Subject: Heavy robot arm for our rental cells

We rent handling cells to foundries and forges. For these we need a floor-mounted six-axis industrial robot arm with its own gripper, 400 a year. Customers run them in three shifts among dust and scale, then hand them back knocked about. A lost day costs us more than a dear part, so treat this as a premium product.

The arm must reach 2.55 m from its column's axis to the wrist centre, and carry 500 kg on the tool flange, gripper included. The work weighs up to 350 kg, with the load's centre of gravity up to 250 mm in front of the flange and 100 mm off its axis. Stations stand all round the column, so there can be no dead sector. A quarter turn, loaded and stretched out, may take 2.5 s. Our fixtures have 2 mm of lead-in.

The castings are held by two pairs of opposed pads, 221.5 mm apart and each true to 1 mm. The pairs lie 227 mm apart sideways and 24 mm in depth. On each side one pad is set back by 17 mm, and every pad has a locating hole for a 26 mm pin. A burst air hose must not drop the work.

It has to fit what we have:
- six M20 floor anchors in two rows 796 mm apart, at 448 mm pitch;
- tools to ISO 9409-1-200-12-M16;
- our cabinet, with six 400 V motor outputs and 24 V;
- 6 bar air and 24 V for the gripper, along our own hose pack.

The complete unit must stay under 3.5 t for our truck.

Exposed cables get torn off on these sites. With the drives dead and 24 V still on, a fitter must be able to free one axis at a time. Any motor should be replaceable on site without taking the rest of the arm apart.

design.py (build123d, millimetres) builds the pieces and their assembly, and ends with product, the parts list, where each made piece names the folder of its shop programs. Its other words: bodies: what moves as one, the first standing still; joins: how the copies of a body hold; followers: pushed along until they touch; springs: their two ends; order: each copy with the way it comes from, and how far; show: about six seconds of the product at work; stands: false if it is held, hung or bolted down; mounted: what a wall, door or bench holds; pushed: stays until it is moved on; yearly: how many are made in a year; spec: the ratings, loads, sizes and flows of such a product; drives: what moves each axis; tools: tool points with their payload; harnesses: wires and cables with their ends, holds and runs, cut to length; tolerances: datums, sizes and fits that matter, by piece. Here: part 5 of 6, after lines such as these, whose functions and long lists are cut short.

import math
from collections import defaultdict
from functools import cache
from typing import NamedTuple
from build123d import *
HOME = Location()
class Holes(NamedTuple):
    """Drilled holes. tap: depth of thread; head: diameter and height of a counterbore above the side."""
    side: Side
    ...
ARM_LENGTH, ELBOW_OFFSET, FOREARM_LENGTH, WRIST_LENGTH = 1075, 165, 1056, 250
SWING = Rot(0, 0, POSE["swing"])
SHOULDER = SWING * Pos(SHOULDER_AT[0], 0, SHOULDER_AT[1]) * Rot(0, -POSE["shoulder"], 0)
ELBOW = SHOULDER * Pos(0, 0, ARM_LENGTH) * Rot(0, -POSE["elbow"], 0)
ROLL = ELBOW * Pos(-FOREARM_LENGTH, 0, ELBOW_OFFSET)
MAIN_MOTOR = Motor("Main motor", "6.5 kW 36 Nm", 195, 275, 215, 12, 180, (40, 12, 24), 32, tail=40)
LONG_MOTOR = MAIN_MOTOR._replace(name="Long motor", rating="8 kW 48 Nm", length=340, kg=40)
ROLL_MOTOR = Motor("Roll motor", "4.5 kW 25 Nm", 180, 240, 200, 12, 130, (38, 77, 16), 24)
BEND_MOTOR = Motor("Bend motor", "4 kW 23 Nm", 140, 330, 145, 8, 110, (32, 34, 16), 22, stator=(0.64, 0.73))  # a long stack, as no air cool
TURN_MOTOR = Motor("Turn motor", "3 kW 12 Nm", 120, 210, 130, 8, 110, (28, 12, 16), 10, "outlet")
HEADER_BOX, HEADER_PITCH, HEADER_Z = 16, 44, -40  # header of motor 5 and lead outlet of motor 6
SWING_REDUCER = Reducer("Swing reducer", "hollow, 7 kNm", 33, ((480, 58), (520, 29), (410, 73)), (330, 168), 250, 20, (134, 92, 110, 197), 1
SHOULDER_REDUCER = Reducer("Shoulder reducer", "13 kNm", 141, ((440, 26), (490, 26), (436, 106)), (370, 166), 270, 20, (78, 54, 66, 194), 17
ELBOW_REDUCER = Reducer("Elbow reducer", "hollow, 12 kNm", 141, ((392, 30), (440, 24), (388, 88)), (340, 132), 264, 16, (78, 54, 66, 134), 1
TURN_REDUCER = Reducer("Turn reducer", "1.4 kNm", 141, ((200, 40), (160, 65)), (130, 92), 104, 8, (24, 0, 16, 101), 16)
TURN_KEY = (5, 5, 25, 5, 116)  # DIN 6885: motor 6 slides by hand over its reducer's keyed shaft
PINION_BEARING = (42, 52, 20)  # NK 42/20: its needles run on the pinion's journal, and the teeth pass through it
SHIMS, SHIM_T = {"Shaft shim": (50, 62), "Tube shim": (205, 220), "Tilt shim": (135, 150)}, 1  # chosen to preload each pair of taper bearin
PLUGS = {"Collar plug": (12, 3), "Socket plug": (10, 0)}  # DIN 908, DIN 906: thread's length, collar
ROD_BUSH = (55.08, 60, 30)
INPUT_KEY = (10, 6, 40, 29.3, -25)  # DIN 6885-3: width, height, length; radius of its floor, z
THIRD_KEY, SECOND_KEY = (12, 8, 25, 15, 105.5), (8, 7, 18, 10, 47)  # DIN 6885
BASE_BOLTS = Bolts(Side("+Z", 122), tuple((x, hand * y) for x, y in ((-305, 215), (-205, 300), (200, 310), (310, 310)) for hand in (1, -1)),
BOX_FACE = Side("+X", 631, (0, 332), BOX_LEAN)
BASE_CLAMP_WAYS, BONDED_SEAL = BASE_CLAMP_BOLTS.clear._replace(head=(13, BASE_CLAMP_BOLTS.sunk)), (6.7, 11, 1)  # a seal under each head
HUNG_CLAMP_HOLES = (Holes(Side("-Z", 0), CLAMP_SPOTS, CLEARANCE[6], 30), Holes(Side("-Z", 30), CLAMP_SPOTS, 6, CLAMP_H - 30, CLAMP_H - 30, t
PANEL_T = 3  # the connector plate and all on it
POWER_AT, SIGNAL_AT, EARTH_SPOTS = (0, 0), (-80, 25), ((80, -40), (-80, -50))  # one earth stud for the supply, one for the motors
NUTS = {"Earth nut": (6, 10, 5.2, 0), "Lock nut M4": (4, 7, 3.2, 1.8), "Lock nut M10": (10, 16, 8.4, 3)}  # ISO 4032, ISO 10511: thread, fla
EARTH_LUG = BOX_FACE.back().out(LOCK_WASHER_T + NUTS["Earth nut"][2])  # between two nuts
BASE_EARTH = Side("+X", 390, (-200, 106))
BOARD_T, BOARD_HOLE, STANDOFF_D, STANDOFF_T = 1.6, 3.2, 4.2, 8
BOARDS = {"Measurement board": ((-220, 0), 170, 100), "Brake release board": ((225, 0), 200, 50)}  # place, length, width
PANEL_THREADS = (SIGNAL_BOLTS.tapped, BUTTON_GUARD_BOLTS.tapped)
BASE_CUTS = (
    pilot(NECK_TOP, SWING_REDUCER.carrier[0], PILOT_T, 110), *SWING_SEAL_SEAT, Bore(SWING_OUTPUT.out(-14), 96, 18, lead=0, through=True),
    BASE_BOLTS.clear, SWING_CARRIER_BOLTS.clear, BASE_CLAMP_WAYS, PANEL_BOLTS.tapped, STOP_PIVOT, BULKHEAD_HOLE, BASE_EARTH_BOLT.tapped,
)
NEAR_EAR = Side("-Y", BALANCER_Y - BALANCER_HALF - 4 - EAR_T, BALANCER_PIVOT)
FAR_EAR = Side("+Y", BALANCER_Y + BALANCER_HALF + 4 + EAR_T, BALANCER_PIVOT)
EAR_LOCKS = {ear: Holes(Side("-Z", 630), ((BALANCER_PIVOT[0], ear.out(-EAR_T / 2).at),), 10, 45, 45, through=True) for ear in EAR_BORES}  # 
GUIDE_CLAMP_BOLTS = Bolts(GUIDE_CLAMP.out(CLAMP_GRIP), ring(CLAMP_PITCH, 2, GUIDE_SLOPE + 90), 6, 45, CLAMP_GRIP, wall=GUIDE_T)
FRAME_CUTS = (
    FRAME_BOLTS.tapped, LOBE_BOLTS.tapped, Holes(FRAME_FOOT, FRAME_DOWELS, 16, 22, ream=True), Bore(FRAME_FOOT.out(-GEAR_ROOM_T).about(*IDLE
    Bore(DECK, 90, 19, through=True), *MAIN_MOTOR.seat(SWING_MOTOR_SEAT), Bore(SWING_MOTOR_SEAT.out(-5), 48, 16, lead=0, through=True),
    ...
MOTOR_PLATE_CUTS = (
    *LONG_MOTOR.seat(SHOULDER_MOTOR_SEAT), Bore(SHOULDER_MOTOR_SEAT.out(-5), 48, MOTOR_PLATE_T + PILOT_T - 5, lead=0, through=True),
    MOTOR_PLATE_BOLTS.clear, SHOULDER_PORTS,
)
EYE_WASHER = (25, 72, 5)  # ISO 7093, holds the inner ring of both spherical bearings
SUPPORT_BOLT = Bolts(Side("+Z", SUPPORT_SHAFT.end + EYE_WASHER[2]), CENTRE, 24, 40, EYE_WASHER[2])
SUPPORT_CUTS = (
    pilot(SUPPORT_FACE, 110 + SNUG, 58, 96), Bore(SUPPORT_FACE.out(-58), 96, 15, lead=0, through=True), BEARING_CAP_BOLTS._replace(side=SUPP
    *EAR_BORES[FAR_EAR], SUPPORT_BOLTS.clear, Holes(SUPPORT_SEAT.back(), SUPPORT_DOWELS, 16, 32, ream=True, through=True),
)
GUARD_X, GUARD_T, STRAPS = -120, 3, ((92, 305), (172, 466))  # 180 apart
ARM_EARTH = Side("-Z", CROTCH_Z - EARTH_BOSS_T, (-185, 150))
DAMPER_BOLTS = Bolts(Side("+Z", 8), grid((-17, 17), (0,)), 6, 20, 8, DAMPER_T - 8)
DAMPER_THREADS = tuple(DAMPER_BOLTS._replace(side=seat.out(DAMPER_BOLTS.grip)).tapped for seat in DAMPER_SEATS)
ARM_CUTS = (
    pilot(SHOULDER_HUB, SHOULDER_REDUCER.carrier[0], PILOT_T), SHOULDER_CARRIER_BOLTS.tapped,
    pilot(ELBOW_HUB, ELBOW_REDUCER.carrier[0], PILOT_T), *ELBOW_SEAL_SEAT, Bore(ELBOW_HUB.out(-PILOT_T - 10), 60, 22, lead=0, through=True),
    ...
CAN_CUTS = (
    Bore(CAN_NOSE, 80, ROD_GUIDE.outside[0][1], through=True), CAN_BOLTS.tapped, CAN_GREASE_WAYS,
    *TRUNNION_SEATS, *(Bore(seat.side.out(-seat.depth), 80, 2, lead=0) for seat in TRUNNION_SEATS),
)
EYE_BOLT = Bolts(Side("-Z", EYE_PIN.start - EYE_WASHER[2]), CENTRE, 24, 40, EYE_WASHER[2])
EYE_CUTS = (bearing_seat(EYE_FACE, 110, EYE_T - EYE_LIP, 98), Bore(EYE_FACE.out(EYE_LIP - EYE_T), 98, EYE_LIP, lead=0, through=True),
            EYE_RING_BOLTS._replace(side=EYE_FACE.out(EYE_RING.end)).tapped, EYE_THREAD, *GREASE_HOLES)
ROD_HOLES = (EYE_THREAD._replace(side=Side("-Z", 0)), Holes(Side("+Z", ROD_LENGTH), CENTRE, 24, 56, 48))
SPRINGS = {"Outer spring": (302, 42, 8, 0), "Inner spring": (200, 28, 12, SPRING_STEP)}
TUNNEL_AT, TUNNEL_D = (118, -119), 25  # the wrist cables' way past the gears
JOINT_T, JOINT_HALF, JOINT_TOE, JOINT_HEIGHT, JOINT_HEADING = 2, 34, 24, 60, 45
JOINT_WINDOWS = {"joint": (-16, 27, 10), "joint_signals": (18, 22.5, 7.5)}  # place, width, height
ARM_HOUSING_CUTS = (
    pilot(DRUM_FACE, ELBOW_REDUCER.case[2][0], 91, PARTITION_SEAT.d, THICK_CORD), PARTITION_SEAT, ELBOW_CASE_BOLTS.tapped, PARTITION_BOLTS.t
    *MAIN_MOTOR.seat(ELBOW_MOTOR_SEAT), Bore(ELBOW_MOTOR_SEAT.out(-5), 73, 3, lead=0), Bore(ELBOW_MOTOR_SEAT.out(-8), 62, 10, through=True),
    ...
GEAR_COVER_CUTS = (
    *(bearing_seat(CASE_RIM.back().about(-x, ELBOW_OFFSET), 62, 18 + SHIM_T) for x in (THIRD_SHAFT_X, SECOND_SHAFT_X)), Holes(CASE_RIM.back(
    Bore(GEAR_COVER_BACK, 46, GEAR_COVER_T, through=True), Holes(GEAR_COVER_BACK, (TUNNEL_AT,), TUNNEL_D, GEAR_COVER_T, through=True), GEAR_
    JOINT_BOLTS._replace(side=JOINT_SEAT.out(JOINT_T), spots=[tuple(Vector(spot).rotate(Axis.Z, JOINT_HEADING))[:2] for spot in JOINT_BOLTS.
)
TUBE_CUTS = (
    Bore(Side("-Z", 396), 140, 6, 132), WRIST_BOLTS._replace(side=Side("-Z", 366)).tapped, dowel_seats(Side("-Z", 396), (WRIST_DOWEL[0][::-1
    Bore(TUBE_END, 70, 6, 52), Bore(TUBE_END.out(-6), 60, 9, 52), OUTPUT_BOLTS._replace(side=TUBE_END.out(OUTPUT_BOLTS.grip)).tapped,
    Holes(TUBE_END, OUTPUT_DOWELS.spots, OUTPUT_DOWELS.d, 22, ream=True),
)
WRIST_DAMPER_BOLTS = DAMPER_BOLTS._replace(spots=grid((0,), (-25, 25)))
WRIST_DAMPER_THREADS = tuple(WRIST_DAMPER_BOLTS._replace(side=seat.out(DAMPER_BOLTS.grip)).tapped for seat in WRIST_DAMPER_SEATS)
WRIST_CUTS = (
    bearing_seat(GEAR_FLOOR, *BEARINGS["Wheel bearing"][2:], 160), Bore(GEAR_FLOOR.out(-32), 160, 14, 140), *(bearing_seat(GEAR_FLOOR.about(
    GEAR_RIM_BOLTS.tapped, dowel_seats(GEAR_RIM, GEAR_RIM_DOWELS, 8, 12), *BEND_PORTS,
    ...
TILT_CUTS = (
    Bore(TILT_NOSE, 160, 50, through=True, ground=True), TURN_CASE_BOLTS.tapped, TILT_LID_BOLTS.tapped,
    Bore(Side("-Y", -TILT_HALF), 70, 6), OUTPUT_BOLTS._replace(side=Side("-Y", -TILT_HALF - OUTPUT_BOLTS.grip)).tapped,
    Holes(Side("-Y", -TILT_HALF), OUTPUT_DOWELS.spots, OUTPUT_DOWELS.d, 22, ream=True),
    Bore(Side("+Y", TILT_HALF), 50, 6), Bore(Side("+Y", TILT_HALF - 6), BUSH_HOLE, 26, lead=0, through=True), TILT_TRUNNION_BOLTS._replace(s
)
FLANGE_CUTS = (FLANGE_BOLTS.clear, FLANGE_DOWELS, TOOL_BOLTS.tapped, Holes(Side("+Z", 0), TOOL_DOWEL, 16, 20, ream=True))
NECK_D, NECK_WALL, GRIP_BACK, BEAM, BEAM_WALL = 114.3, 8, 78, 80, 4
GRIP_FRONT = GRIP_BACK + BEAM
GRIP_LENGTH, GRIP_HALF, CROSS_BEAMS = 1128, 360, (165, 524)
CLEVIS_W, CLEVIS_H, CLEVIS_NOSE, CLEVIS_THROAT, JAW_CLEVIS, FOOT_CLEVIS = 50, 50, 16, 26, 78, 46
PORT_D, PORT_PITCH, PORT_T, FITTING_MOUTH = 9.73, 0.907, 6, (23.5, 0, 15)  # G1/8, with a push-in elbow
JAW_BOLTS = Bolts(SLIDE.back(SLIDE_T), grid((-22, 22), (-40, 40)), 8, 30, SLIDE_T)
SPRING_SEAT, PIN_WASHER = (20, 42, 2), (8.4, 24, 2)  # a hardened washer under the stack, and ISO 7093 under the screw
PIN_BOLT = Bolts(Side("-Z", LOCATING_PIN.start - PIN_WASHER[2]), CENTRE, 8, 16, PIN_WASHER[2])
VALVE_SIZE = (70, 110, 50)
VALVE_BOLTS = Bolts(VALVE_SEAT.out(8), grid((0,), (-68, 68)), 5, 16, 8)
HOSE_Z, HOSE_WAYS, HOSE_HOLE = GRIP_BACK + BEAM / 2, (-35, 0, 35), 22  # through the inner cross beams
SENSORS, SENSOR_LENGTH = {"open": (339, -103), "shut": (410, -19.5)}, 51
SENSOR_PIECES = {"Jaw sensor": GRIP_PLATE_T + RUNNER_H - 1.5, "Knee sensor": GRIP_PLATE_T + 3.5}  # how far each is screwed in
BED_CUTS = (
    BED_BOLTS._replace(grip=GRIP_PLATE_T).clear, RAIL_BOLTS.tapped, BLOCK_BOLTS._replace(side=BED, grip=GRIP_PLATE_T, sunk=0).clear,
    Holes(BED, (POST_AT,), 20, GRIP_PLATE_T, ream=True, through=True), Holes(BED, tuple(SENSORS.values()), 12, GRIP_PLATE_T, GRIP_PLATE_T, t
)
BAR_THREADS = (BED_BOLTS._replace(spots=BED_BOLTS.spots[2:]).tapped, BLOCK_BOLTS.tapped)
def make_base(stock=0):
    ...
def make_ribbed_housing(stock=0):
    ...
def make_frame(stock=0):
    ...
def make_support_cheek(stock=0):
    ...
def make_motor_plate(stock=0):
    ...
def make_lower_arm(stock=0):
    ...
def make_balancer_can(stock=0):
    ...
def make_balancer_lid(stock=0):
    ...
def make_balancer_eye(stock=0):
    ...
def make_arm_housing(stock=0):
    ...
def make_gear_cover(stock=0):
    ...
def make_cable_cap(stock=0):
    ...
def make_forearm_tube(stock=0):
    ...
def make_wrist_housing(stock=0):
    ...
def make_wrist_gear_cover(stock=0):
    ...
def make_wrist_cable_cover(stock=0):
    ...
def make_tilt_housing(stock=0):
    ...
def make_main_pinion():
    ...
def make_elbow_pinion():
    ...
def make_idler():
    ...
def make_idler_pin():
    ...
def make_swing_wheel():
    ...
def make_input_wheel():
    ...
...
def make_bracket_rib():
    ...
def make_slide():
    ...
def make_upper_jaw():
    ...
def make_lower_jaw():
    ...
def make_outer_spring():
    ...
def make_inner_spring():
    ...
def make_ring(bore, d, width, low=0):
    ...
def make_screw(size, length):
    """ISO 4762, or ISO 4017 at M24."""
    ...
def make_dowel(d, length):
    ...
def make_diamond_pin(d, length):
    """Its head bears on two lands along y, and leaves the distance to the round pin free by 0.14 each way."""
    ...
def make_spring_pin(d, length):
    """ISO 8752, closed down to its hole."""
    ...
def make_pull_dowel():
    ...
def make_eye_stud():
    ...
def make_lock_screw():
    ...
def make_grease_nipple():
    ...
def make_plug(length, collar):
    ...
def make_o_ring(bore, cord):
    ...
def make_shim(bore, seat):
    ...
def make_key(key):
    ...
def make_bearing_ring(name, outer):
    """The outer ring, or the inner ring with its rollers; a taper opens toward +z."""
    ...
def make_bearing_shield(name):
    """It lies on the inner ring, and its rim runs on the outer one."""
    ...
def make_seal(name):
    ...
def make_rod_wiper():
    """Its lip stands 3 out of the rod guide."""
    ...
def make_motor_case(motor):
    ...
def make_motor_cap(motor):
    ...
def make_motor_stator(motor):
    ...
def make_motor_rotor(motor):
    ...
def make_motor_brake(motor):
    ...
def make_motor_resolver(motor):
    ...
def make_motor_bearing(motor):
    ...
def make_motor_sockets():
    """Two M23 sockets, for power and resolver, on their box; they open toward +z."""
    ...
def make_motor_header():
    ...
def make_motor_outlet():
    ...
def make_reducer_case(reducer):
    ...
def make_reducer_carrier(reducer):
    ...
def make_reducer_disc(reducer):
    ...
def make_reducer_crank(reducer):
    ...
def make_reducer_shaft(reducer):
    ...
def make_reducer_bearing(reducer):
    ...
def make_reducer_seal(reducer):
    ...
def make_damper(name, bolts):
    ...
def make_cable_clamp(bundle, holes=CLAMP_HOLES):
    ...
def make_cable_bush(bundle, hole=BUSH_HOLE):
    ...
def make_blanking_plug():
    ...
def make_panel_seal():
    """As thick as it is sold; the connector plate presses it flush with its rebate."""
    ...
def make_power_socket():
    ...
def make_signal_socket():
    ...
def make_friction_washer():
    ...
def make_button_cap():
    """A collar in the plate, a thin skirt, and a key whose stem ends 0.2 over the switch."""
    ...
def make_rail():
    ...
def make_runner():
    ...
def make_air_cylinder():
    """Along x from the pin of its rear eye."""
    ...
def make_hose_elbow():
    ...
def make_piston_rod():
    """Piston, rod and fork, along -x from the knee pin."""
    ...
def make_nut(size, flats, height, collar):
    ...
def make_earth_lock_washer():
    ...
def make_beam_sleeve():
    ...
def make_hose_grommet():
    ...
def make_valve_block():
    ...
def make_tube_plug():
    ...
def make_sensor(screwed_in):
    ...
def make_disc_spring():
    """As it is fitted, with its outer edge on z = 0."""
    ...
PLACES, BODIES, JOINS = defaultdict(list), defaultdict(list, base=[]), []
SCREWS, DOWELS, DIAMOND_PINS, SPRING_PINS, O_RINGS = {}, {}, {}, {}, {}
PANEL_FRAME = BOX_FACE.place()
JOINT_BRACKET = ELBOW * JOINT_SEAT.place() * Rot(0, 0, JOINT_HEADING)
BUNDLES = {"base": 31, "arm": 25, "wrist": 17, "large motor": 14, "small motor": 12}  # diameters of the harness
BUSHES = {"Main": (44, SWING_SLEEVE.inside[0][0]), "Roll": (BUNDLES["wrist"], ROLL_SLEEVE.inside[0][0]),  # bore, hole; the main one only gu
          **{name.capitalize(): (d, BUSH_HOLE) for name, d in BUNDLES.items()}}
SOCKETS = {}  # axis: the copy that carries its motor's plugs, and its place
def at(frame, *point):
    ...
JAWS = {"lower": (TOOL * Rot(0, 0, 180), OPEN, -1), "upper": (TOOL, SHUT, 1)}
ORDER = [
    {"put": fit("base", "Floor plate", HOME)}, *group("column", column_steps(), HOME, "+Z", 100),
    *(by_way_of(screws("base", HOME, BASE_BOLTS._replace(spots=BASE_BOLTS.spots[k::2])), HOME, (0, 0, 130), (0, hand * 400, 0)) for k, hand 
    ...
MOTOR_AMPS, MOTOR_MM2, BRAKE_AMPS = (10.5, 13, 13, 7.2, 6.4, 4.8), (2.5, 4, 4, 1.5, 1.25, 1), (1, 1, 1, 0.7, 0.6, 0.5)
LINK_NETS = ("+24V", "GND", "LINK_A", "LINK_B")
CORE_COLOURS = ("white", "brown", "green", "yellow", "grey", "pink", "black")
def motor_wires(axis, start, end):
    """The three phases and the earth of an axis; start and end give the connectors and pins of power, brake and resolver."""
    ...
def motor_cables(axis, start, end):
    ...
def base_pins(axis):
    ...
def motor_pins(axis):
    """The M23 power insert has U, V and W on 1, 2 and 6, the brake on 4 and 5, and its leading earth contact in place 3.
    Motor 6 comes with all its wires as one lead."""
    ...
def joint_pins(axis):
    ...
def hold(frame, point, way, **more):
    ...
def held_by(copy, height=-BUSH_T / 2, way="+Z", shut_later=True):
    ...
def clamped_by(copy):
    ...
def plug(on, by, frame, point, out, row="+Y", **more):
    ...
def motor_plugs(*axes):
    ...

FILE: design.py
def joint_plugs(out, other):
    """Power and resolvers part at plugs of their own."""
    return {name: plug("Joint bracket-1", kind, HARNESS_JOINT, (x, 0, 0), out, "+X", mates=f"{other}.{name}", fitted_in_place=True)
            for (name, (x, _, _)), kind in zip(JOINT_WINDOWS.items(), ("Mini-Fit 2x6", "Micro-Fit 2x7"))}


def led(frame, *points):
    return [at(frame, *point) for point in points]


def sleeved(*via):
    return {"via": list(via), "cover": "braid"}


STRAP_WAY = (0, STRAPS[1][0] - STRAPS[0][0], STRAPS[1][1] - STRAPS[0][1])
TUNNEL = ELBOW * Pos(0, TUNNEL_AT[0], ELBOW_OFFSET + TUNNEL_AT[1])
HARNESS_JOINT = JOINT_BRACKET * Pos(0, JOINT_T / 2, JOINT_HEIGHT)  # under the cable cap, y toward the wrist harness

LOWER_HARNESS = {
    "name": "Lower", "after": "Tool flange-1",
    "ends": {"power": plug("Connector plate-1", "heavy-duty", PANEL_FRAME, (*POWER_AT, PANEL_T - 12), "-Z", "+X", drawn="Power socket-1", amps=16, fitted_in_place=True),
             **{name: plug(f"Earth nut-{n}", "ring M6", PANEL_FRAME, (*spot, EARTH_LUG.at - BOX_FACE.at), "+Y", "-Z")
                for n, (name, spot) in enumerate(zip(("earth", "motor_earth"), EARTH_SPOTS), 1)},
             "earths": hold(HOME, (560, -50, 120), "+X", by="splice"),
             "base_earth": plug("Base-1", "ring M6", HOME, BASE_EARTH.point(), "+Y", BASE_EARTH.way),
             "arm_earth": plug("Lower arm-1", "ring M6", SHOULDER, ARM_EARTH.point(), "+X", ARM_EARTH.way),
             "brake_supply": {"board": "Brake release board-1", "ref": "J1"}, "brakes": {"board": "Brake release board-1", "ref": "J2"},
             "resolvers1": {"board": "Measurement board-1", "ref": "J2", "keyed": "polarising peg in pin 1"},
             "resolvers2": {"board": "Measurement board-1", "ref": "J3", "keyed": "polarising peg in pin 22"},
             **motor_plugs(1, 2, 3, 4), **joint_plugs("-Y", "Wrist")},
    "holds": {"inlet": hold(HOME, (600, 0, 172), "-X"), "box": hold(HOME, (430, 0, 142), "-X"), "base": clamped_by("Base clamp-1"), "bulkhead": held_by("Base cable bush-1"),
              "mast": clamped_by("Mast clamp-1"), "deck": hold(SWING, (0, 0, 700), "+Z"), "fork1": hold(SWING, (0, -50, 748), "-Y"),
              "cheek": held_by("Large motor cable bush-1"), "fork2": hold(SWING, (-165, -290, 830), "-Y"), "guide": clamped_by("Guide clamp-1"),
              **{f"strap{n}": hold(SHOULDER, (GUARD_X + BUNDLES["arm"] / 2 + 1, *spot), STRAP_WAY, tie="Cable guard-1") for n, spot in enumerate(STRAPS, 1)},
              "elbow": held_by("Arm cable bush-1"), "dome": hold(ELBOW, (0, 88, 0), "-Y"), "tunnel": hold(TUNNEL, (290, 0, 0), "+X"),
              "gland3": held_by("Large motor cable bush-2"), "fork3": hold(ELBOW, (0, -20, -181), "-Y"),
              "gland4": held_by("Small motor cable bush-1"), "fork4": hold(ELBOW, (-124, -20, 0), "-Y")},
    "runs": [sleeved("power", 90, "inlet", 180, "box"), ["earth", 170, *led(HOME, (670, 78, 175), (630, 30, 185)), "inlet"], ["brake_supply", 190, "inlet"],
             ["box", 150, "earths", 160, "motor_earth"], ["base_earth", 255, "earths"],
             ["strap1", 240, *led(SHOULDER, (-100, 125, 335), (-95, 158, 300), (-110, 152, 240)), "arm_earth"],
             sleeved("brakes", 380, "box"), sleeved("resolvers1", 340, "box"), sleeved("resolvers2", 370, "box"),
             sleeved("box", 91, "base", 69, "bulkhead"), ["bulkhead", 840, *led(HOME, (170, 0, 112), (80, 0, 90), (15, 0, 125), (0, 0, 200), (0, 0, 500)), "mast"], sleeved("mast", 40, "deck"),
             sleeved("deck", 70, "fork1"), sleeved("fork1", 120, "motor1"), ["fork1", 120, "resolver1"],
             sleeved("deck", 370, *led(SWING, (-20, -15, 780), (-60, -75, 822), (-120, -145, 830)), "cheek", 64, "fork2"), sleeved("fork2", 203, "motor2"), ["fork2", 203, "resolver2"],
             sleeved("deck", 430, *led(SWING, (-50, 22, 765), (-120, 50, 745), (-190, 72, 705), (-260, 78, 705)), "guide",
                     470, *led(SHOULDER, (-20, 78, -10), (-80, 72, 120), (-100, 68, 232)), "strap1", 182, "strap2"),
             {"via": ["strap2", 1040, *led(SHOULDER, (-90, 270, 590), (-40, 370, 720), (0, 394, 880), (0, 432, 990), (0, 427, 1055), (0, 372, ARM_LENGTH)), "elbow"],
              "cover": "sleeve"}, sleeved("elbow", 21, "dome"),
             sleeved("dome", 285, *led(ELBOW, (-30, 48, -20), (-52, 55, -75), (-25, 65, -150)), "gland3", 29, "fork3"), sleeved("fork3", 185, "motor3"), ["fork3", 185, "resolver3"],
             sleeved("dome", 160, *led(ELBOW, (-60, 50, 10)), "gland4", 29, "fork4"), sleeved("fork4", 145, "motor4"), ["fork4", 135, "resolver4"],
             sleeved("dome", 345, *led(ELBOW, (35, 50, 8), (100, 85, 36)), *led(TUNNEL, (170, 0, 0)), "tunnel"), ["tunnel", 100, "joint"], ["tunnel", 105, "joint_signals"]],
    "wires": [["PE", "power.PE", "earth.1", "4 mm2 green-yellow"], *(["PE", f"{lug}_earth.1", "earths.1", "4 mm2 green-yellow robot wire"] for lug in ("motor", "base", "arm")),
              *([net, f"power.{29 + n}", f"brake_supply.{n}", f"0.75 mm2 {colour}", round(sum(BRAKE_AMPS), 1)]
                for n, (net, colour) in enumerate((("+24V", "red"), ("GND", "blue"), ("RELEASE", "orange")), 1)),
              *(wire for axis in range(1, 7) for wire in motor_wires(axis, base_pins, motor_pins if axis < 5 else joint_pins))],
    "cables": [cable for axis in range(1, 7) for cable in motor_cables(axis, base_pins, motor_pins if axis < 5 else joint_pins)],
}
WRIST_HARNESS = {
    "name": "Wrist", "after": "Tool flange-1",
    "ends": {**joint_plugs("+Y", "Lower"), **motor_plugs(5),
             "motor6": plug(SOCKETS["turn"][0], "lead", SOCKETS["turn"][1], (0, 0, HEADER_BOX / 2), "+Z", pitch=1.5)},
    "holds": {"sleeve": held_by("Roll cable bush-1"), "tube": held_by("Wrist cable bush-1", shut_later=False), "fork5": hold(ROLL, (320, 65, 0), "+Y"),
              "clamp": clamped_by("Wrist clamp-1"), "trunnion": held_by("Small motor cable bush-2")},
    "runs": [["joint", 115, "sleeve"], ["joint_signals", 120, "sleeve"], ["sleeve", 1005, "tube"], sleeved("tube", 112, "fork5"),
             sleeved("fork5", 240, *led(ROLL, (322, 165, -16), (290, 211, -22)), "motor5"), ["fork5", 245, *led(ROLL, (322, 165, 12), (290, 211, 22)), "resolver5"],
             sleeved("fork5", 320, *led(ROLL, (308, 125, 42), (268, 168, 82), (195, 187, 83)), "clamp"),
             ["clamp", 560, *led(ROLL, (10, 195, 62), (-50, 205, 45), (-45, 218, 5), (-5, 195, 0), (0, 160, 0)), "trunnion", 95, "motor6"]],
    "wires": [wire for axis in (5, 6) for wire in motor_wires(axis, joint_pins, motor_pins)],
    "cables": [cable for axis in (5, 6) for cable in motor_cables(axis, joint_pins, motor_pins)],
}
LINK_HARNESS = {
    "name": "Link", "after": "Brake release board-1",
    "ends": {"socket": plug("Connector plate-1", "M23 12", PANEL_FRAME, (*SIGNAL_AT, PANEL_T - 12), "-Z", drawn="Signal socket-1"),
             "board": {"board": "Measurement board-1", "ref": "J1"}},
    "runs": [{"via": ["socket", 165, *led(PANEL_FRAME, (-117, -5, -70)), "board"], "cover": "twisted"}],
    "wires": [[net, f"socket.{n}", f"board.{n}", f"AWG22 {colour}", 0.5] for n, (net, colour) in enumerate(zip(LINK_NETS, CORE_COLOURS), 1)],
}

def gripper_lines(n, name):
    """The two hoses of a clamp's cylinder and the leads of its two sensors, through the inner cross beam."""
    unit, face = JAWS[name][0], VALVE_SIZE[0] / 2
    through = [led(unit, (CROSS_BEAMS[0] - BEAM / 2, y, HOSE_Z), (CROSS_BEAMS[0] + BEAM / 2, y, HOSE_Z)) for y in HOSE_WAYS]
    lines = []
    for (job, (x, y)), (sensor, screwed_in), length, rise in zip(SENSORS.items(), SENSOR_PIECES.items(), (315, 395), (0, 16)):
        tail = SENSOR_LENGTH - screwed_in
        lines.append({"name": f"{name.capitalize()} {job} sensor", "runs": [["valve", length, *through[0], *led(unit, (x - 25, 0.85 * y, GRIP_FRONT - tail - 25)), "sensor"]],
                      "ends": {"valve": plug("Valve block-1", "M8 3", unit, (face, HOSE_WAYS[0], HOSE_Z + rise), "+X", keyed="numbered socket and lead"),
                               "sensor": plug(f"{sensor}-{n}", "lead", PLACES[sensor][n - 1], (0, 0, tail), "+Z")},
                      "cables": [{"kind": "3x0.25 sensor cable", "d": 4, "from": "valve", "to": "sensor",
                                  "cores": [["+24V", "1", "1", "brown", 0.1], ["GND", "3", "3", "blue", 0.1], [f"{job.upper()}{n}", "2", "2", "black", 0.1]]}]})
    for job, length, elbow, y, points in zip(("open", "shut"), (440, 465), (2 * n, 2 * n - 1), HOSE_WAYS[1:], through[1:]):
        lines.append({"name": f"{name.capitalize()} {job} hose", "runs": [["valve", length, *points, "cylinder"]],
                      "ends": {"valve": plug("Valve block-1", "fitting", unit, (face, y, HOSE_Z), "+X"),
                               "cylinder": plug(f"Hose elbow-{elbow}", "fitting", PLACES["Hose elbow"][elbow - 1], FITTING_MOUTH, "+X")},
                      "cables": [{"kind": "PU hose 8x6", "d": 8, "from": "valve", "to": "cylinder"}]})
    return lines


HARNESSES = [LOWER_HARNESS, WRIST_HARNESS, LINK_HARNESS, *(line for n, name in enumerate(JAWS, 1) for line in gripper_lines(n, name))]


def copies(piece, shape):
    return [place * shape for place in PLACES[piece]]


if __name__ == "__main__":
    assembly = Compound(children=[
        *copies("Floor plate", make_floor_plate()),  # Floor plate
        *copies("Swing reducer case", make_reducer_case(SWING_REDUCER)),  # Swing reducer case
        *copies("Swing reducer carrier", make_reducer_carrier(SWING_REDUCER)),  # Swing reducer carrier
        *copies("Swing reducer shaft", make_reducer_shaft(SWING_REDUCER)),  # Swing reducer shaft
        *copies("Swing reducer seal", make_reducer_seal(SWING_REDUCER)),  # Swing reducer seal
        *copies("Swing reducer bearing", make_reducer_bearing(SWING_REDUCER)),  # Swing reducer bearing
        *copies("Swing reducer disc", make_reducer_disc(SWING_REDUCER)),  # Swing reducer disc
        *copies("Swing reducer crank", make_reducer_crank(SWING_REDUCER)),  # Swing reducer crank
        *copies("O-ring 410x3", make_o_ring(*O_RINGS["O-ring 410x3"])),  # O-ring 410x3
        *copies("Socket plug", make_plug(*PLUGS["Socket plug"])),  # Socket plug
        *copies("Ribbed housing", make_ribbed_housing()),  # Ribbed housing
        *copies("Screw M16x100", make_screw(16, 100)),  # Screw M16x100
        *copies("Dowel 16x40", make_dowel(16, 40)),  # Dowel 16x40
        *copies("Diamond pin 16x40", make_diamond_pin(16, 40)),  # Diamond pin 16x40
        *copies("Swing wheel", make_swing_wheel()),  # Swing wheel
        *copies("Screw M6x30", make_screw(6, 30)),  # Screw M6x30
        *copies("Idler pin", make_idler_pin()),  # Idler pin
        *copies("Idler", make_idler()),  # Idler
        *copies("Idler bearing outer ring", make_bearing_ring("Idler bearing", True)),  # Idler bearing outer ring
        *copies("Idler bearing inner ring", make_bearing_ring("Idler bearing", False)),  # Idler bearing inner ring
        *copies("Frame", make_frame()),  # Frame
        *copies("Base", make_base()),  # Base
        *copies("Swing sleeve seal", make_seal("Swing sleeve seal")),  # Swing sleeve seal
        *copies("O-ring 112x3", make_o_ring(*O_RINGS["O-ring 112x3"])),  # O-ring 112x3
        *copies("Base clamp", make_cable_clamp(BUNDLES["base"], HUNG_CLAMP_HOLES)),  # Base clamp
        *copies("Screw M6x80", make_screw(6, 80)),  # Screw M6x80
        *copies("Bonded seal", make_ring(*BONDED_SEAL)),  # Bonded seal
        *copies("Screw M6x50", make_screw(6, 50)),  # Screw M6x50
        *copies("Stop pin", make_stop_pin()),  # Stop pin
        *copies("Friction washer", make_friction_washer()),  # Friction washer
        *copies("Dowel 25x80", make_dowel(25, 80)),  # Dowel 25x80
        *copies("Screw M20x60", make_screw(20, 60)),  # Screw M20x60
        *copies("Swing sleeve", make_swing_sleeve()),  # Swing sleeve
        *copies("Screw M24x110", make_screw(24, 110)),  # Screw M24x110
        *copies("Main cable bush", make_cable_bush(*BUSHES["Main"])),  # Main cable bush
        *copies("Base cable bush", make_cable_bush(*BUSHES["Base"])),  # Base cable bush
        *copies("Swing motor case", make_motor_case(MAIN_MOTOR)),  # Swing motor case
        *copies("Swing motor cap", make_motor_cap(MAIN_MOTOR)),  # Swing motor cap
        *copies("Main motor rotor", make_motor_rotor(MAIN_MOTOR)),  # Main motor rotor
        *copies("Main motor stator", make_motor_stator(MAIN_MOTOR)),  # Main motor stator
        *copies("Main motor brake", make_motor_brake(MAIN_MOTOR)),  # Main motor brake
        *copies("Main motor resolver", make_motor_resolver(MAIN_MOTOR)),  # Main motor resolver
        *copies("Main motor bearing", make_motor_bearing(MAIN_MOTOR)),  # Main motor bearing
        *copies("Main motor sockets", make_motor_sockets()),  # Main motor sockets
        *copies("O-ring 180x1.5", make_o_ring(*O_RINGS["O-ring 180x1.5"])),  # O-ring 180x1.5
        *copies("Main pinion", make_main_pinion()),  # Main pinion
        *copies("Screw M12x35", make_screw(12, 35)),  # Screw M12x35
        *copies("Shoulder reducer case", make_reducer_case(SHOULDER_REDUCER)),  # Shoulder reducer case
        *copies("Shoulder reducer carrier", make_reducer_carrier(SHOULDER_REDUCER)),  # Shoulder reducer carrier
        *copies("Shoulder reducer shaft", make_reducer_shaft(SHOULDER_REDUCER)),  # Shoulder reducer shaft
        *copies("Shoulder reducer seal", make_reducer_seal(SHOULDER_REDUCER)),  # Shoulder reducer seal
        *copies("Shoulder reducer bearing", make_reducer_bearing(SHOULDER_REDUCER)),  # Shoulder reducer bearing
        *copies("Shoulder reducer disc", make_reducer_disc(SHOULDER_REDUCER)),  # Shoulder reducer disc
        *copies("Shoulder reducer crank", make_reducer_crank(SHOULDER_REDUCER)),  # Shoulder reducer crank
        *copies("O-ring 436x3", make_o_ring(*O_RINGS["O-ring 436x3"])),  # O-ring 436x3
        *copies("Input wheel", make_input_wheel()),  # Input wheel
        *copies("Input key", make_key(INPUT_KEY)),  # Input key
        *copies("Screw M12x45", make_screw(12, 45)),  # Screw M12x45
        *copies("Damper", make_damper("Damper", DAMPER_BOLTS)),  # Damper
        *copies("Lower arm", make_lower_arm()),  # Lower arm
        *copies("Support shaft", make_support_shaft()),  # Support shaft
        *copies("Elbow sleeve seal", make_seal("Elbow sleeve seal")),  # Elbow sleeve seal
        *copies("O-ring 70x3", make_o_ring(*O_RINGS["O-ring 70x3"])),  # O-ring 70x3
        *copies("Cable guard", make_cable_guard()),  # Cable guard
        *copies("Screw M6x16", make_screw(6, 16)),  # Screw M6x16
        *copies("Screw M20x180", make_screw(20, 180)),  # Screw M20x180
        *copies("Motor plate", make_motor_plate()),  # Motor plate
        *copies("O-ring 310x1.5", make_o_ring(*O_RINGS["O-ring 310x1.5"])),  # O-ring 310x1.5
        *copies("Screw M8x25", make_screw(8, 25)),  # Screw M8x25
        *copies("Large motor cable bush", make_cable_bush(*BUSHES["Large motor"])),  # Large motor cable bush
        *copies("Shoulder motor case", make_motor_case(LONG_MOTOR)),  # Shoulder motor case
        *copies("Shoulder motor cap", make_motor_cap(LONG_MOTOR)),  # Shoulder motor cap
        *copies("Long motor rotor", make_motor_rotor(LONG_MOTOR)),  # Long motor rotor
        *copies("Long motor stator", make_motor_stator(LONG_MOTOR)),  # Long motor stator
        *copies("Long motor brake", make_motor_brake(LONG_MOTOR)),  # Long motor brake
        *copies("Long motor resolver", make_motor_resolver(LONG_MOTOR)),  # Long motor resolver
        *copies("Long motor bearing", make_motor_bearing(LONG_MOTOR)),  # Long motor bearing
        *copies("Long motor sockets", make_motor_sockets()),  # Long motor sockets
        *copies("Cable guide", make_cable_guide()),  # Cable guide
        *copies("Guide clamp", make_cable_clamp(BUNDLES["arm"])),  # Guide clamp
        *copies("Screw M6x45", make_screw(6, 45)),  # Screw M6x45
        *copies("Screw M10x20", make_screw(10, 20)),  # Screw M10x20
        *copies("Cable mast", make_cable_mast()),  # Cable mast
        *copies("Mast clamp", make_cable_clamp(BUNDLES["base"])),  # Mast clamp
        *copies("Screw M8x16", make_screw(8, 16)),  # Screw M8x16
        *copies("Balancer can", make_balancer_can()),  # Balancer can
        *copies("Rod guide", make_rod_guide()),  # Rod guide
        *copies("Rod bush", make_ring(*ROD_BUSH)),  # Rod bush
        *copies("Rod wiper", make_rod_wiper()),  # Rod wiper
        *copies("Trunnion bearing outer ring", make_bearing_ring("Trunnion bearing", True)),  # Trunnion bearing outer ring
        *copies("Trunnion bearing inner ring", make_bearing_ring("Trunnion bearing", False)),  # Trunnion bearing inner ring
        *copies("Outer spring", make_outer_spring()),  # Outer spring
        *copies("Inner spring", make_inner_spring()),  # Inner spring
        *copies("Balancer rod", make_balancer_rod()),  # Balancer rod
        *copies("Balancer piston", make_balancer_piston()),  # Balancer piston
        *copies("Screw M24x90", make_screw(24, 90)),  # Screw M24x90
        *copies("Eye stud", make_eye_stud()),  # Eye stud
        *copies("Balancer eye", make_balancer_eye()),  # Balancer eye
        *copies("Eye ring", make_eye_ring()),  # Eye ring
        *copies("Grease nipple", make_grease_nipple()),  # Grease nipple
        *copies("Support bearing outer ring", make_bearing_ring("Support bearing", True)),  # Support bearing outer ring
        *copies("Support bearing inner ring", make_bearing_ring("Support bearing", False)),  # Support bearing inner ring
        *copies("Balancer lid", make_balancer_lid()),  # Balancer lid
        *copies("Eye pin", make_eye_pin()),  # Eye pin
        *copies("Eye washer", make_ring(*EYE_WASHER)),  # Eye washer
        *copies("Screw M24x40", make_screw(24, 40)),  # Screw M24x40
        *copies("Support cheek", make_support_cheek()),  # Support cheek
        *copies("Screw M16x55", make_screw(16, 55)),  # Screw M16x55
        *copies("Pull dowel", make_pull_dowel()),  # Pull dowel
        *copies("Bearing cap", make_bearing_cap()),  # Bearing cap
        *copies("Screw M6x14", make_screw(6, 14)),  # Screw M6x14
        *copies("Trunnion", make_trunnion()),  # Trunnion
        *copies("Lock screw", make_lock_screw()),  # Lock screw
        *copies("Arm housing", make_arm_housing()),  # Arm housing
        *copies("Partition", make_partition()),  # Partition
        *copies("Elbow sleeve", make_elbow_sleeve()),  # Elbow sleeve
        *copies("Arm cable bush", make_cable_bush(*BUSHES["Arm"])),  # Arm cable bush
        *copies("Elbow reducer case", make_reducer_case(ELBOW_REDUCER)),  # Elbow reducer case
        *copies("Elbow reducer carrier", make_reducer_carrier(ELBOW_REDUCER)),  # Elbow reducer carrier
        *copies("Elbow reducer shaft", make_reducer_shaft(ELBOW_REDUCER)),  # Elbow reducer shaft
        *copies("Elbow reducer seal", make_reducer_seal(ELBOW_REDUCER)),  # Elbow reducer seal
        *copies("Elbow reducer bearing", make_reducer_bearing(ELBOW_REDUCER)),  # Elbow reducer bearing
        *copies("Elbow reducer disc", make_reducer_disc(ELBOW_REDUCER)),  # Elbow reducer disc
        *copies("Elbow reducer crank", make_reducer_crank(ELBOW_REDUCER)),  # Elbow reducer crank
        *copies("O-ring 388x3", make_o_ring(*O_RINGS["O-ring 388x3"])),  # O-ring 388x3
        *copies("Small motor cable bush", make_cable_bush(*BUSHES["Small motor"])),  # Small motor cable bush
        *copies("Pinion guard", make_pinion_guard()),  # Pinion guard
        *copies("Pinion spacer", make_pinion_spacer()),  # Pinion spacer
        *copies("O-ring 58x1.5", make_o_ring(*O_RINGS["O-ring 58x1.5"])),  # O-ring 58x1.5
        *copies("Collar plug", make_plug(*PLUGS["Collar plug"])),  # Collar plug
        *copies("Tube shim", make_shim(*SHIMS["Tube shim"])),  # Tube shim
        *copies("Tube bearing outer ring", make_bearing_ring("Tube bearing", True)),  # Tube bearing outer ring
        *copies("Tube bearing inner ring", make_bearing_ring("Tube bearing", False)),  # Tube bearing inner ring
        *copies("Tube seal", make_seal("Tube seal")),  # Tube seal
        *copies("Wheel seal", make_seal("Wheel seal")),  # Wheel seal
        *copies("Wheel bearing outer ring", make_bearing_ring("Wheel bearing", True)),  # Wheel bearing outer ring
        *copies("Wheel bearing inner ring", make_bearing_ring("Wheel bearing", False)),  # Wheel bearing inner ring
        *copies("Forearm tube", make_forearm_tube()),  # Forearm tube
        *copies("Roll sleeve seal", make_seal("Roll sleeve seal")),  # Roll sleeve seal
        *copies("Dowel 8x20", make_dowel(8, 20)),  # Dowel 8x20
        *copies("Diamond pin 8x20", make_diamond_pin(8, 20)),  # Diamond pin 8x20
        *copies("Shaft bearing outer ring", make_bearing_ring("Shaft bearing", True)),  # Shaft bearing outer ring
        *copies("Shaft bearing inner ring", make_bearing_ring("Shaft bearing", False)),  # Shaft bearing inner ring
        *copies("Output wheel", make_output_wheel()),  # Output wheel
        *copies("Spring pin 16x40", make_spring_pin(16, 40)),  # Spring pin 16x40
        *copies("Screw M12x85", make_screw(12, 85)),  # Screw M12x85
        *copies("Gear cover", make_gear_cover()),  # Gear cover
        *copies("Second pinion", make_second_pinion()),  # Second pinion
        *copies("Second key", make_key(SECOND_KEY)),  # Second key
        *copies("First wheel", make_first_wheel()),  # First wheel
        *copies("Shaft shim", make_shim(*SHIMS["Shaft shim"])),  # Shaft shim
        *copies("Third pinion", make_third_pinion()),  # Third pinion
        *copies("Third key", make_key(THIRD_KEY)),  # Third key
        *copies("Second wheel", make_second_wheel()),  # Second wheel
        *copies("Screw M10x25", make_screw(10, 25)),  # Screw M10x25
        *copies("Joint bracket", make_joint_bracket()),  # Joint bracket
        *copies("Screw M6x12", make_screw(6, 12)),  # Screw M6x12
        *copies("Roll sleeve", make_roll_sleeve()),  # Roll sleeve
        *copies("Roll cable bush", make_cable_bush(*BUSHES["Roll"])),  # Roll cable bush
        *copies("Hatch cover", make_hatch_cover()),  # Hatch cover
        *copies("Roll motor case", make_motor_case(ROLL_MOTOR)),  # Roll motor case
        *copies("Roll motor cap", make_motor_cap(ROLL_MOTOR)),  # Roll motor cap
        *copies("Roll motor rotor", make_motor_rotor(ROLL_MOTOR)),  # Roll motor rotor
        *copies("Roll motor stator", make_motor_stator(ROLL_MOTOR)),  # Roll motor stator
        *copies("Roll motor brake", make_motor_brake(ROLL_MOTOR)),  # Roll motor brake
        *copies("Roll motor resolver", make_motor_resolver(ROLL_MOTOR)),  # Roll motor resolver
        *copies("Roll motor bearing", make_motor_bearing(ROLL_MOTOR)),  # Roll motor bearing
        *copies("Roll motor sockets", make_motor_sockets()),  # Roll motor sockets
        *copies("O-ring 130x1.5", make_o_ring(*O_RINGS["O-ring 130x1.5"])),  # O-ring 130x1.5
        *copies("First pinion", make_first_pinion()),  # First pinion
        *copies("Wrist housing", make_wrist_housing()),  # Wrist housing
        *copies("Tilt seal", make_seal("Tilt seal")),  # Tilt seal
        *copies("Tilt shim", make_shim(*SHIMS["Tilt shim"])),  # Tilt shim
        *copies("Tilt bearing outer ring", make_bearing_ring("Tilt bearing", True)),  # Tilt bearing outer ring
        *copies("Tilt bearing inner ring", make_bearing_ring("Tilt bearing", False)),  # Tilt bearing inner ring
        *copies("Wrist cable bush", make_cable_bush(*BUSHES["Wrist"])),  # Wrist cable bush
        *copies("Wrist clamp", make_cable_clamp(BUNDLES["small motor"])),  # Wrist clamp
        *copies("Screw M12x50", make_screw(12, 50)),  # Screw M12x50
        *copies("Blanking plug", make_blanking_plug()),  # Blanking plug
        *copies("Wrist damper", make_damper("Wrist damper", WRIST_DAMPER_BOLTS)),  # Wrist damper
        *copies("Tilt housing", make_tilt_housing()),  # Tilt housing
        *copies("Tilt lid", make_tilt_lid()),  # Tilt lid
        *copies("Screw M5x10", make_screw(5, 10)),  # Screw M5x10
        *copies("Tilt trunnion", make_tilt_trunnion()),  # Tilt trunnion
        *copies("Tilt shield", make_bearing_shield("Tilt bearing")),  # Tilt shield
        *copies("Screw M8x70", make_screw(8, 70)),  # Screw M8x70
        *copies("Wrist gear cover", make_wrist_gear_cover()),  # Wrist gear cover
        *copies("Bend motor case", make_motor_case(BEND_MOTOR)),  # Bend motor case
        *copies("Bend motor cap", make_motor_cap(BEND_MOTOR)),  # Bend motor cap
        *copies("Bend motor rotor", make_motor_rotor(BEND_MOTOR)),  # Bend motor rotor
        *copies("Bend motor stator", make_motor_stator(BEND_MOTOR)),  # Bend motor stator
        *copies("Bend motor brake", make_motor_brake(BEND_MOTOR)),  # Bend motor brake
        *copies("Bend motor resolver", make_motor_resolver(BEND_MOTOR)),  # Bend motor resolver
        *copies("Bend motor bearing", make_motor_bearing(BEND_MOTOR)),  # Bend motor bearing
        *copies("Bend motor sockets", make_motor_header()),  # Bend motor sockets
        *copies("O-ring 110x1.5", make_o_ring(*O_RINGS["O-ring 110x1.5"])),  # O-ring 110x1.5
        *copies("Turn reducer case", make_reducer_case(TURN_REDUCER)),  # Turn reducer case
        *copies("Turn reducer carrier", make_reducer_carrier(TURN_REDUCER)),  # Turn reducer carrier
        *copies("Turn reducer shaft", make_reducer_shaft(TURN_REDUCER)),  # Turn reducer shaft
        *copies("Turn reducer key", make_key(TURN_KEY)),  # Turn reducer key
        *copies("Turn reducer seal", make_reducer_seal(TURN_REDUCER)),  # Turn reducer seal
        *copies("Turn reducer bearing", make_reducer_bearing(TURN_REDUCER)),  # Turn reducer bearing
        *copies("Turn reducer disc", make_reducer_disc(TURN_REDUCER)),  # Turn reducer disc
        *copies("Turn reducer crank", make_reducer_crank(TURN_REDUCER)),  # Turn reducer crank
        *copies("Turn motor case", make_motor_case(TURN_MOTOR)),  # Turn motor case
        *copies("Turn motor cap", make_motor_cap(TURN_MOTOR)),  # Turn motor cap
        *copies("Turn motor rotor", make_motor_rotor(TURN_MOTOR)),  # Turn motor rotor
        *copies("Turn motor stator", make_motor_stator(TURN_MOTOR)),  # Turn motor stator
        *copies("Turn motor brake", make_motor_brake(TURN_MOTOR)),  # Turn motor brake
        *copies("Turn motor resolver", make_motor_resolver(TURN_MOTOR)),  # Turn motor resolver
        *copies("Turn motor bearing", make_motor_bearing(TURN_MOTOR)),  # Turn motor bearing
        *copies("Turn motor outlet", make_motor_outlet()),  # Turn motor outlet
        *copies("Screw M8x45", make_screw(8, 45)),  # Screw M8x45
        *copies("Spring pin 10x20", make_spring_pin(10, 20)),  # Spring pin 10x20
        *copies("Tool flange", make_tool_flange()),  # Tool flange
        *copies("Screw M8x20", make_screw(8, 20)),  # Screw M8x20
        *copies("Elbow motor case", make_motor_case(LONG_MOTOR)),  # Elbow motor case
        *copies("Elbow motor cap", make_motor_cap(LONG_MOTOR)),  # Elbow motor cap
        *copies("Elbow pinion", make_elbow_pinion()),  # Elbow pinion
        *copies("Pinion bearing outer ring", make_ring(*PINION_BEARING)),  # Pinion bearing outer ring
        *copies("Connector plate", make_connector_plate()),  # Connector plate
        *copies("Panel seal", make_panel_seal()),  # Panel seal
        *copies("Power socket", make_power_socket()),  # Power socket
        *copies("Screw M4x14", make_screw(4, 14)),  # Screw M4x14
        *copies("Lock nut M4", make_nut(*NUTS["Lock nut M4"])),  # Lock nut M4
        *copies("Signal socket", make_signal_socket()),  # Signal socket
        *copies("Screw M3x6", make_screw(3, 6)),  # Screw M3x6
        *copies("Screw M6x20", make_screw(6, 20)),  # Screw M6x20
        *copies("Earth lock washer", make_earth_lock_washer()),  # Earth lock washer
        *copies("Earth nut", make_nut(*NUTS["Earth nut"])),  # Earth nut
        *copies("Button cap", make_button_cap()),  # Button cap
        *copies("Button guard", make_button_guard()),  # Button guard
        *copies("Standoff", make_ring(3, STANDOFF_D, STANDOFF_T)),  # Standoff
        *copies("Measurement board", make_measurement_board()),  # Measurement board
        *copies("Brake release board", make_brake_release_board()),  # Brake release board
        *copies("Elbow cover", make_elbow_cover()),  # Elbow cover
        *copies("Cable cap", make_cable_cap()),  # Cable cap
        *copies("Wrist cable cover", make_wrist_cable_cover()),  # Wrist cable cover
        *copies("Adapter disc", make_adapter_disc()),  # Adapter disc
        *copies("Adapter neck", make_adapter_neck()),  # Adapter neck
        *copies("Hub plate", make_hub_plate()),  # Hub plate
        *copies("Gusset", make_gusset()),  # Gusset
        *copies("Inner beam", make_inner_beam()),  # Inner beam
        *copies("Tapping bar", make_tapping_bar()),  # Tapping bar
        *copies("Side beam", make_side_beam()),  # Side beam
        *copies("Beam sleeve", make_beam_sleeve()),  # Beam sleeve
        *copies("End beam", make_end_beam()),  # End beam
        *copies("Tube plug", make_tube_plug()),  # Tube plug
        *copies("Hose grommet", make_hose_grommet()),  # Hose grommet
        *copies("Valve block", make_valve_block()),  # Valve block
        *copies("Screw M5x16", make_screw(5, 16)),  # Screw M5x16
        *copies("Slide", make_slide()),  # Slide
        *copies("Runner", make_runner()),  # Runner
        *copies("Screw M4x12", make_screw(4, 12)),  # Screw M4x12
        *copies("Lower jaw", make_lower_jaw()),  # Lower jaw
        *copies("Screw M8x30", make_screw(8, 30)),  # Screw M8x30
        *copies("Locating pin", make_locating_pin()),  # Locating pin
        *copies("Disc spring", make_disc_spring()),  # Disc spring
        *copies("Spring seat", make_ring(*SPRING_SEAT)),  # Spring seat
        *copies("Pin washer", make_ring(*PIN_WASHER)),  # Pin washer
        *copies("Jaw clevis", make_jaw_clevis()),  # Jaw clevis
        *copies("Bed plate", make_bed_plate()),  # Bed plate
        *copies("Rail", make_rail()),  # Rail
        *copies("Screw M4x16", make_screw(4, 16)),  # Screw M4x16
        *copies("Stop post", make_stop_post()),  # Stop post
        *copies("Jaw sensor", make_sensor(SENSOR_PIECES["Jaw sensor"])),  # Jaw sensor
        *copies("Knee sensor", make_sensor(SENSOR_PIECES["Knee sensor"])),  # Knee sensor
        *copies("Side link", make_side_link()),  # Side link
        *copies("Toggle block", make_toggle_block()),  # Toggle block
        *copies("Screw M12x100", make_screw(12, 100)),  # Screw M12x100
        *copies("Push link", make_push_link()),  # Push link
        *copies("Dowel 16x50", make_dowel(16, 50)),  # Dowel 16x50
        *copies("Cylinder bracket", make_cylinder_bracket()),  # Cylinder bracket
        *copies("Bracket ledge", make_bracket_ledge()),  # Bracket ledge
        *copies("Bracket rib", make_bracket_rib()),  # Bracket rib
        *copies("Foot clevis", make_foot_clevis()),  # Foot clevis
        *copies("Air cylinder", make_air_cylinder()),  # Air cylinder
        *copies("Piston rod", make_piston_rod()),  # Piston rod
        *copies("Screw M10x110", make_screw(10, 110)),  # Screw M10x110
        *copies("Lock nut M10", make_nut(*NUTS["Lock nut M10"])),  # Lock nut M10
        *copies("Hose elbow", make_hose_elbow()),  # Hose elbow
        *copies("Dowel 16x95", make_dowel(16, 95)),  # Dowel 16x95
        *copies("Upper jaw", make_upper_jaw()),  # Upper jaw
        *copies("Screw M16x45", make_screw(16, 45)),  # Screw M16x45
    ])

# ---------------------------------------------------------------- the product

GREY, OLIVE, TAN, MAGENTA, BROWN = "#c9cacc paint", "#8e932b paint", "#b9ae7e paint", "#a12fa1 paint", "#3b272c paint"
IRON, LIGHT_ALLOY, GEAR_STEEL, SHAFT_STEEL = "ductile iron", "aluminium A356", "case-hardening steel 16MnCr5", "alloy steel 42CrMo4"
MILD_STEEL, PLATE_STEEL, ALUMINIUM = "mild steel S235", "structural steel S355", "aluminium 6061-T6"
MADE = {
    (IRON, GREY): ("Base", "Lower arm", "Balancer can", "Balancer lid"),
    (IRON, OLIVE): ("Ribbed housing", "Frame", "Support cheek", "Motor plate"),
    (IRON, TAN): ("Arm housing",), (IRON, MAGENTA): ("Forearm tube",), (IRON, BROWN): ("Wrist housing",),
    (IRON, "#5c666e paint"): ("Tilt housing",), (IRON, "#12707f paint"): ("Balancer eye",),
    (LIGHT_ALLOY, TAN): ("Gear cover", "Cable cap"), (LIGHT_ALLOY, BROWN): ("Wrist gear cover", "Wrist cable cover"),
    (GEAR_STEEL, "ground steel"): ("Main pinion", "Elbow pinion", "Idler", "Swing wheel", "Input wheel", "Output wheel", "Third pinion",
                                   "Second wheel", "Second pinion", "First wheel", "First pinion", "Locating pin"),
    (SHAFT_STEEL, "steel"): ("Idler pin", "Support shaft", "Eye pin", "Tilt trunnion", "Tool flange", "Stop post"),
    (SHAFT_STEEL, OLIVE): ("Trunnion",),
    ("hardened shaft steel", "#2fa9c2 paint"): ("Balancer rod",),
    ("spring steel", "black paint"): tuple(SPRINGS), ("steel C45", "steel"): ("Balancer piston", "Rod guide", "Swing sleeve", "Elbow sleeve", "Roll sleeve", "Pinion guard"),
    ("steel C45", OLIVE): ("Bearing cap",), ("steel C45", "zinc steel"): ("Eye ring", "Side link", "Push link", "Foot clevis"),
    ("steel C45", "#3a4c85 paint"): ("Toggle block",), ("steel C45", "#1f2f7c paint"): ("Jaw clevis",),
    (PLATE_STEEL, "#a4a5a6 paint"): ("Floor plate", "Stop pin", "Adapter disc", "Adapter neck", "Gusset", "Hub plate", "Side beam", "Inner beam", "End beam",
                                     "Tapping bar", "Beam sleeve", "Cylinder bracket", "Bracket ledge", "Bracket rib"),
    (MILD_STEEL, "zinc steel"): ("Connector plate", "Cable guide", "Cable mast", "Cable guard", "Joint bracket", "Tilt lid"),
    (MILD_STEEL, TAN): ("Hatch cover",), (MILD_STEEL, "steel"): ("Pinion spacer",), (ALUMINIUM, GREY): ("Elbow cover", "Button guard"),
    (ALUMINIUM, "aluminium"): ("Partition", "Bed plate", "Slide", "Upper jaw", "Lower jaw"), ("FR4", "green"): tuple(BOARDS),
}
MOTORS = {"swing": (MAIN_MOTOR, OLIVE), "shoulder": (LONG_MOTOR, OLIVE), "elbow": (LONG_MOTOR, TAN),
          "roll": (ROLL_MOTOR, TAN), "bend": (BEND_MOTOR, BROWN), "turn": (TURN_MOTOR, "black paint")}
REDUCERS = {SWING_REDUCER: OLIVE, SHOULDER_REDUCER: OLIVE, ELBOW_REDUCER: TAN, TURN_REDUCER: "#7d8790 paint"}
MOTOR_PARTS = {"stator": (0.42, "copper"), "rotor": (0.22, "steel"), "brake": (0.1, "blackened steel"), "resolver": (0.01, "brass"),
               "bearing": (0.005, "steel")}  # share of the mass, look
# Shares of a reducer's mass: on axes 1 and 6, and on axes 2 and 3, whose carriers fill more of the case.
REDUCER_PARTS = {"case": (0.532, 0.31), "carrier": (0.29, 0.395), "shaft": (0.025, 0.016), "seal": (0.001, 0.001),
                 "bearing": (0.02, 0.028), "disc": (0.035, 0.078), "crank": (0.014, 0.022)}

TAPPED = {
    "Floor plate": (BASE_BOLTS.tapped,), "Base": BASE_CUTS, "Frame": (*FRAME_CUTS, EAR_LOCKS[NEAR_EAR]), "Support cheek": (*SUPPORT_CUTS, EAR_LOCKS[FAR_EAR]),
    "Motor plate": MOTOR_PLATE_CUTS, "Support shaft": (SUPPORT_BOLT.tapped,), "Lower arm": ARM_CUTS + DAMPER_THREADS,
    "Balancer can": CAN_CUTS, "Balancer eye": EYE_CUTS, "Balancer rod": ROD_HOLES, "Arm housing": ARM_HOUSING_CUTS,
    "Gear cover": GEAR_COVER_CUTS, "Forearm tube": TUBE_CUTS, "Wrist housing": WRIST_CUTS + WRIST_DAMPER_THREADS, "Tilt housing": TILT_CUTS, "Tool flange": FLANGE_CUTS,
    "Connector plate": PANEL_THREADS, "Cable guide": (GUIDE_CLAMP_BOLTS.tapped,), "Hub plate": (VALVE_BOLTS.tapped,), "Bed plate": BED_CUTS,
    "Tapping bar": BAR_THREADS, "Eye pin": (EYE_BOLT.tapped,), "Locating pin": (PIN_BOLT.tapped,), "Upper jaw": (JAW_BOLTS.tapped,), "Lower jaw": (JAW_BOLTS.tapped,),
    "Jaw clevis": clevis_shape(JAW_CLEVIS)[3], "Foot clevis": clevis_shape(FOOT_CLEVIS)[3],
}


def threads(features):
    return [{"male": False, "d": f.d, "pitch": f.pitch, "from": list(f.side.point(spot)), "to": list(f.side.out(-f.tap).point(spot))}
            for f in features if isinstance(f, Holes) and f.tap for spot in f.spots]


def bought(name, material, finish, grams=None, **more):
    return {"bought": name, "material": material, "finish": finish, **({"grams": round(grams)} if grams else {}), **more}


def male_thread(d, pitch, length):
    return [{"male": True, "d": d, "pitch": pitch, "from": [0, 0, 0], "to": [0, 0, -length]}]
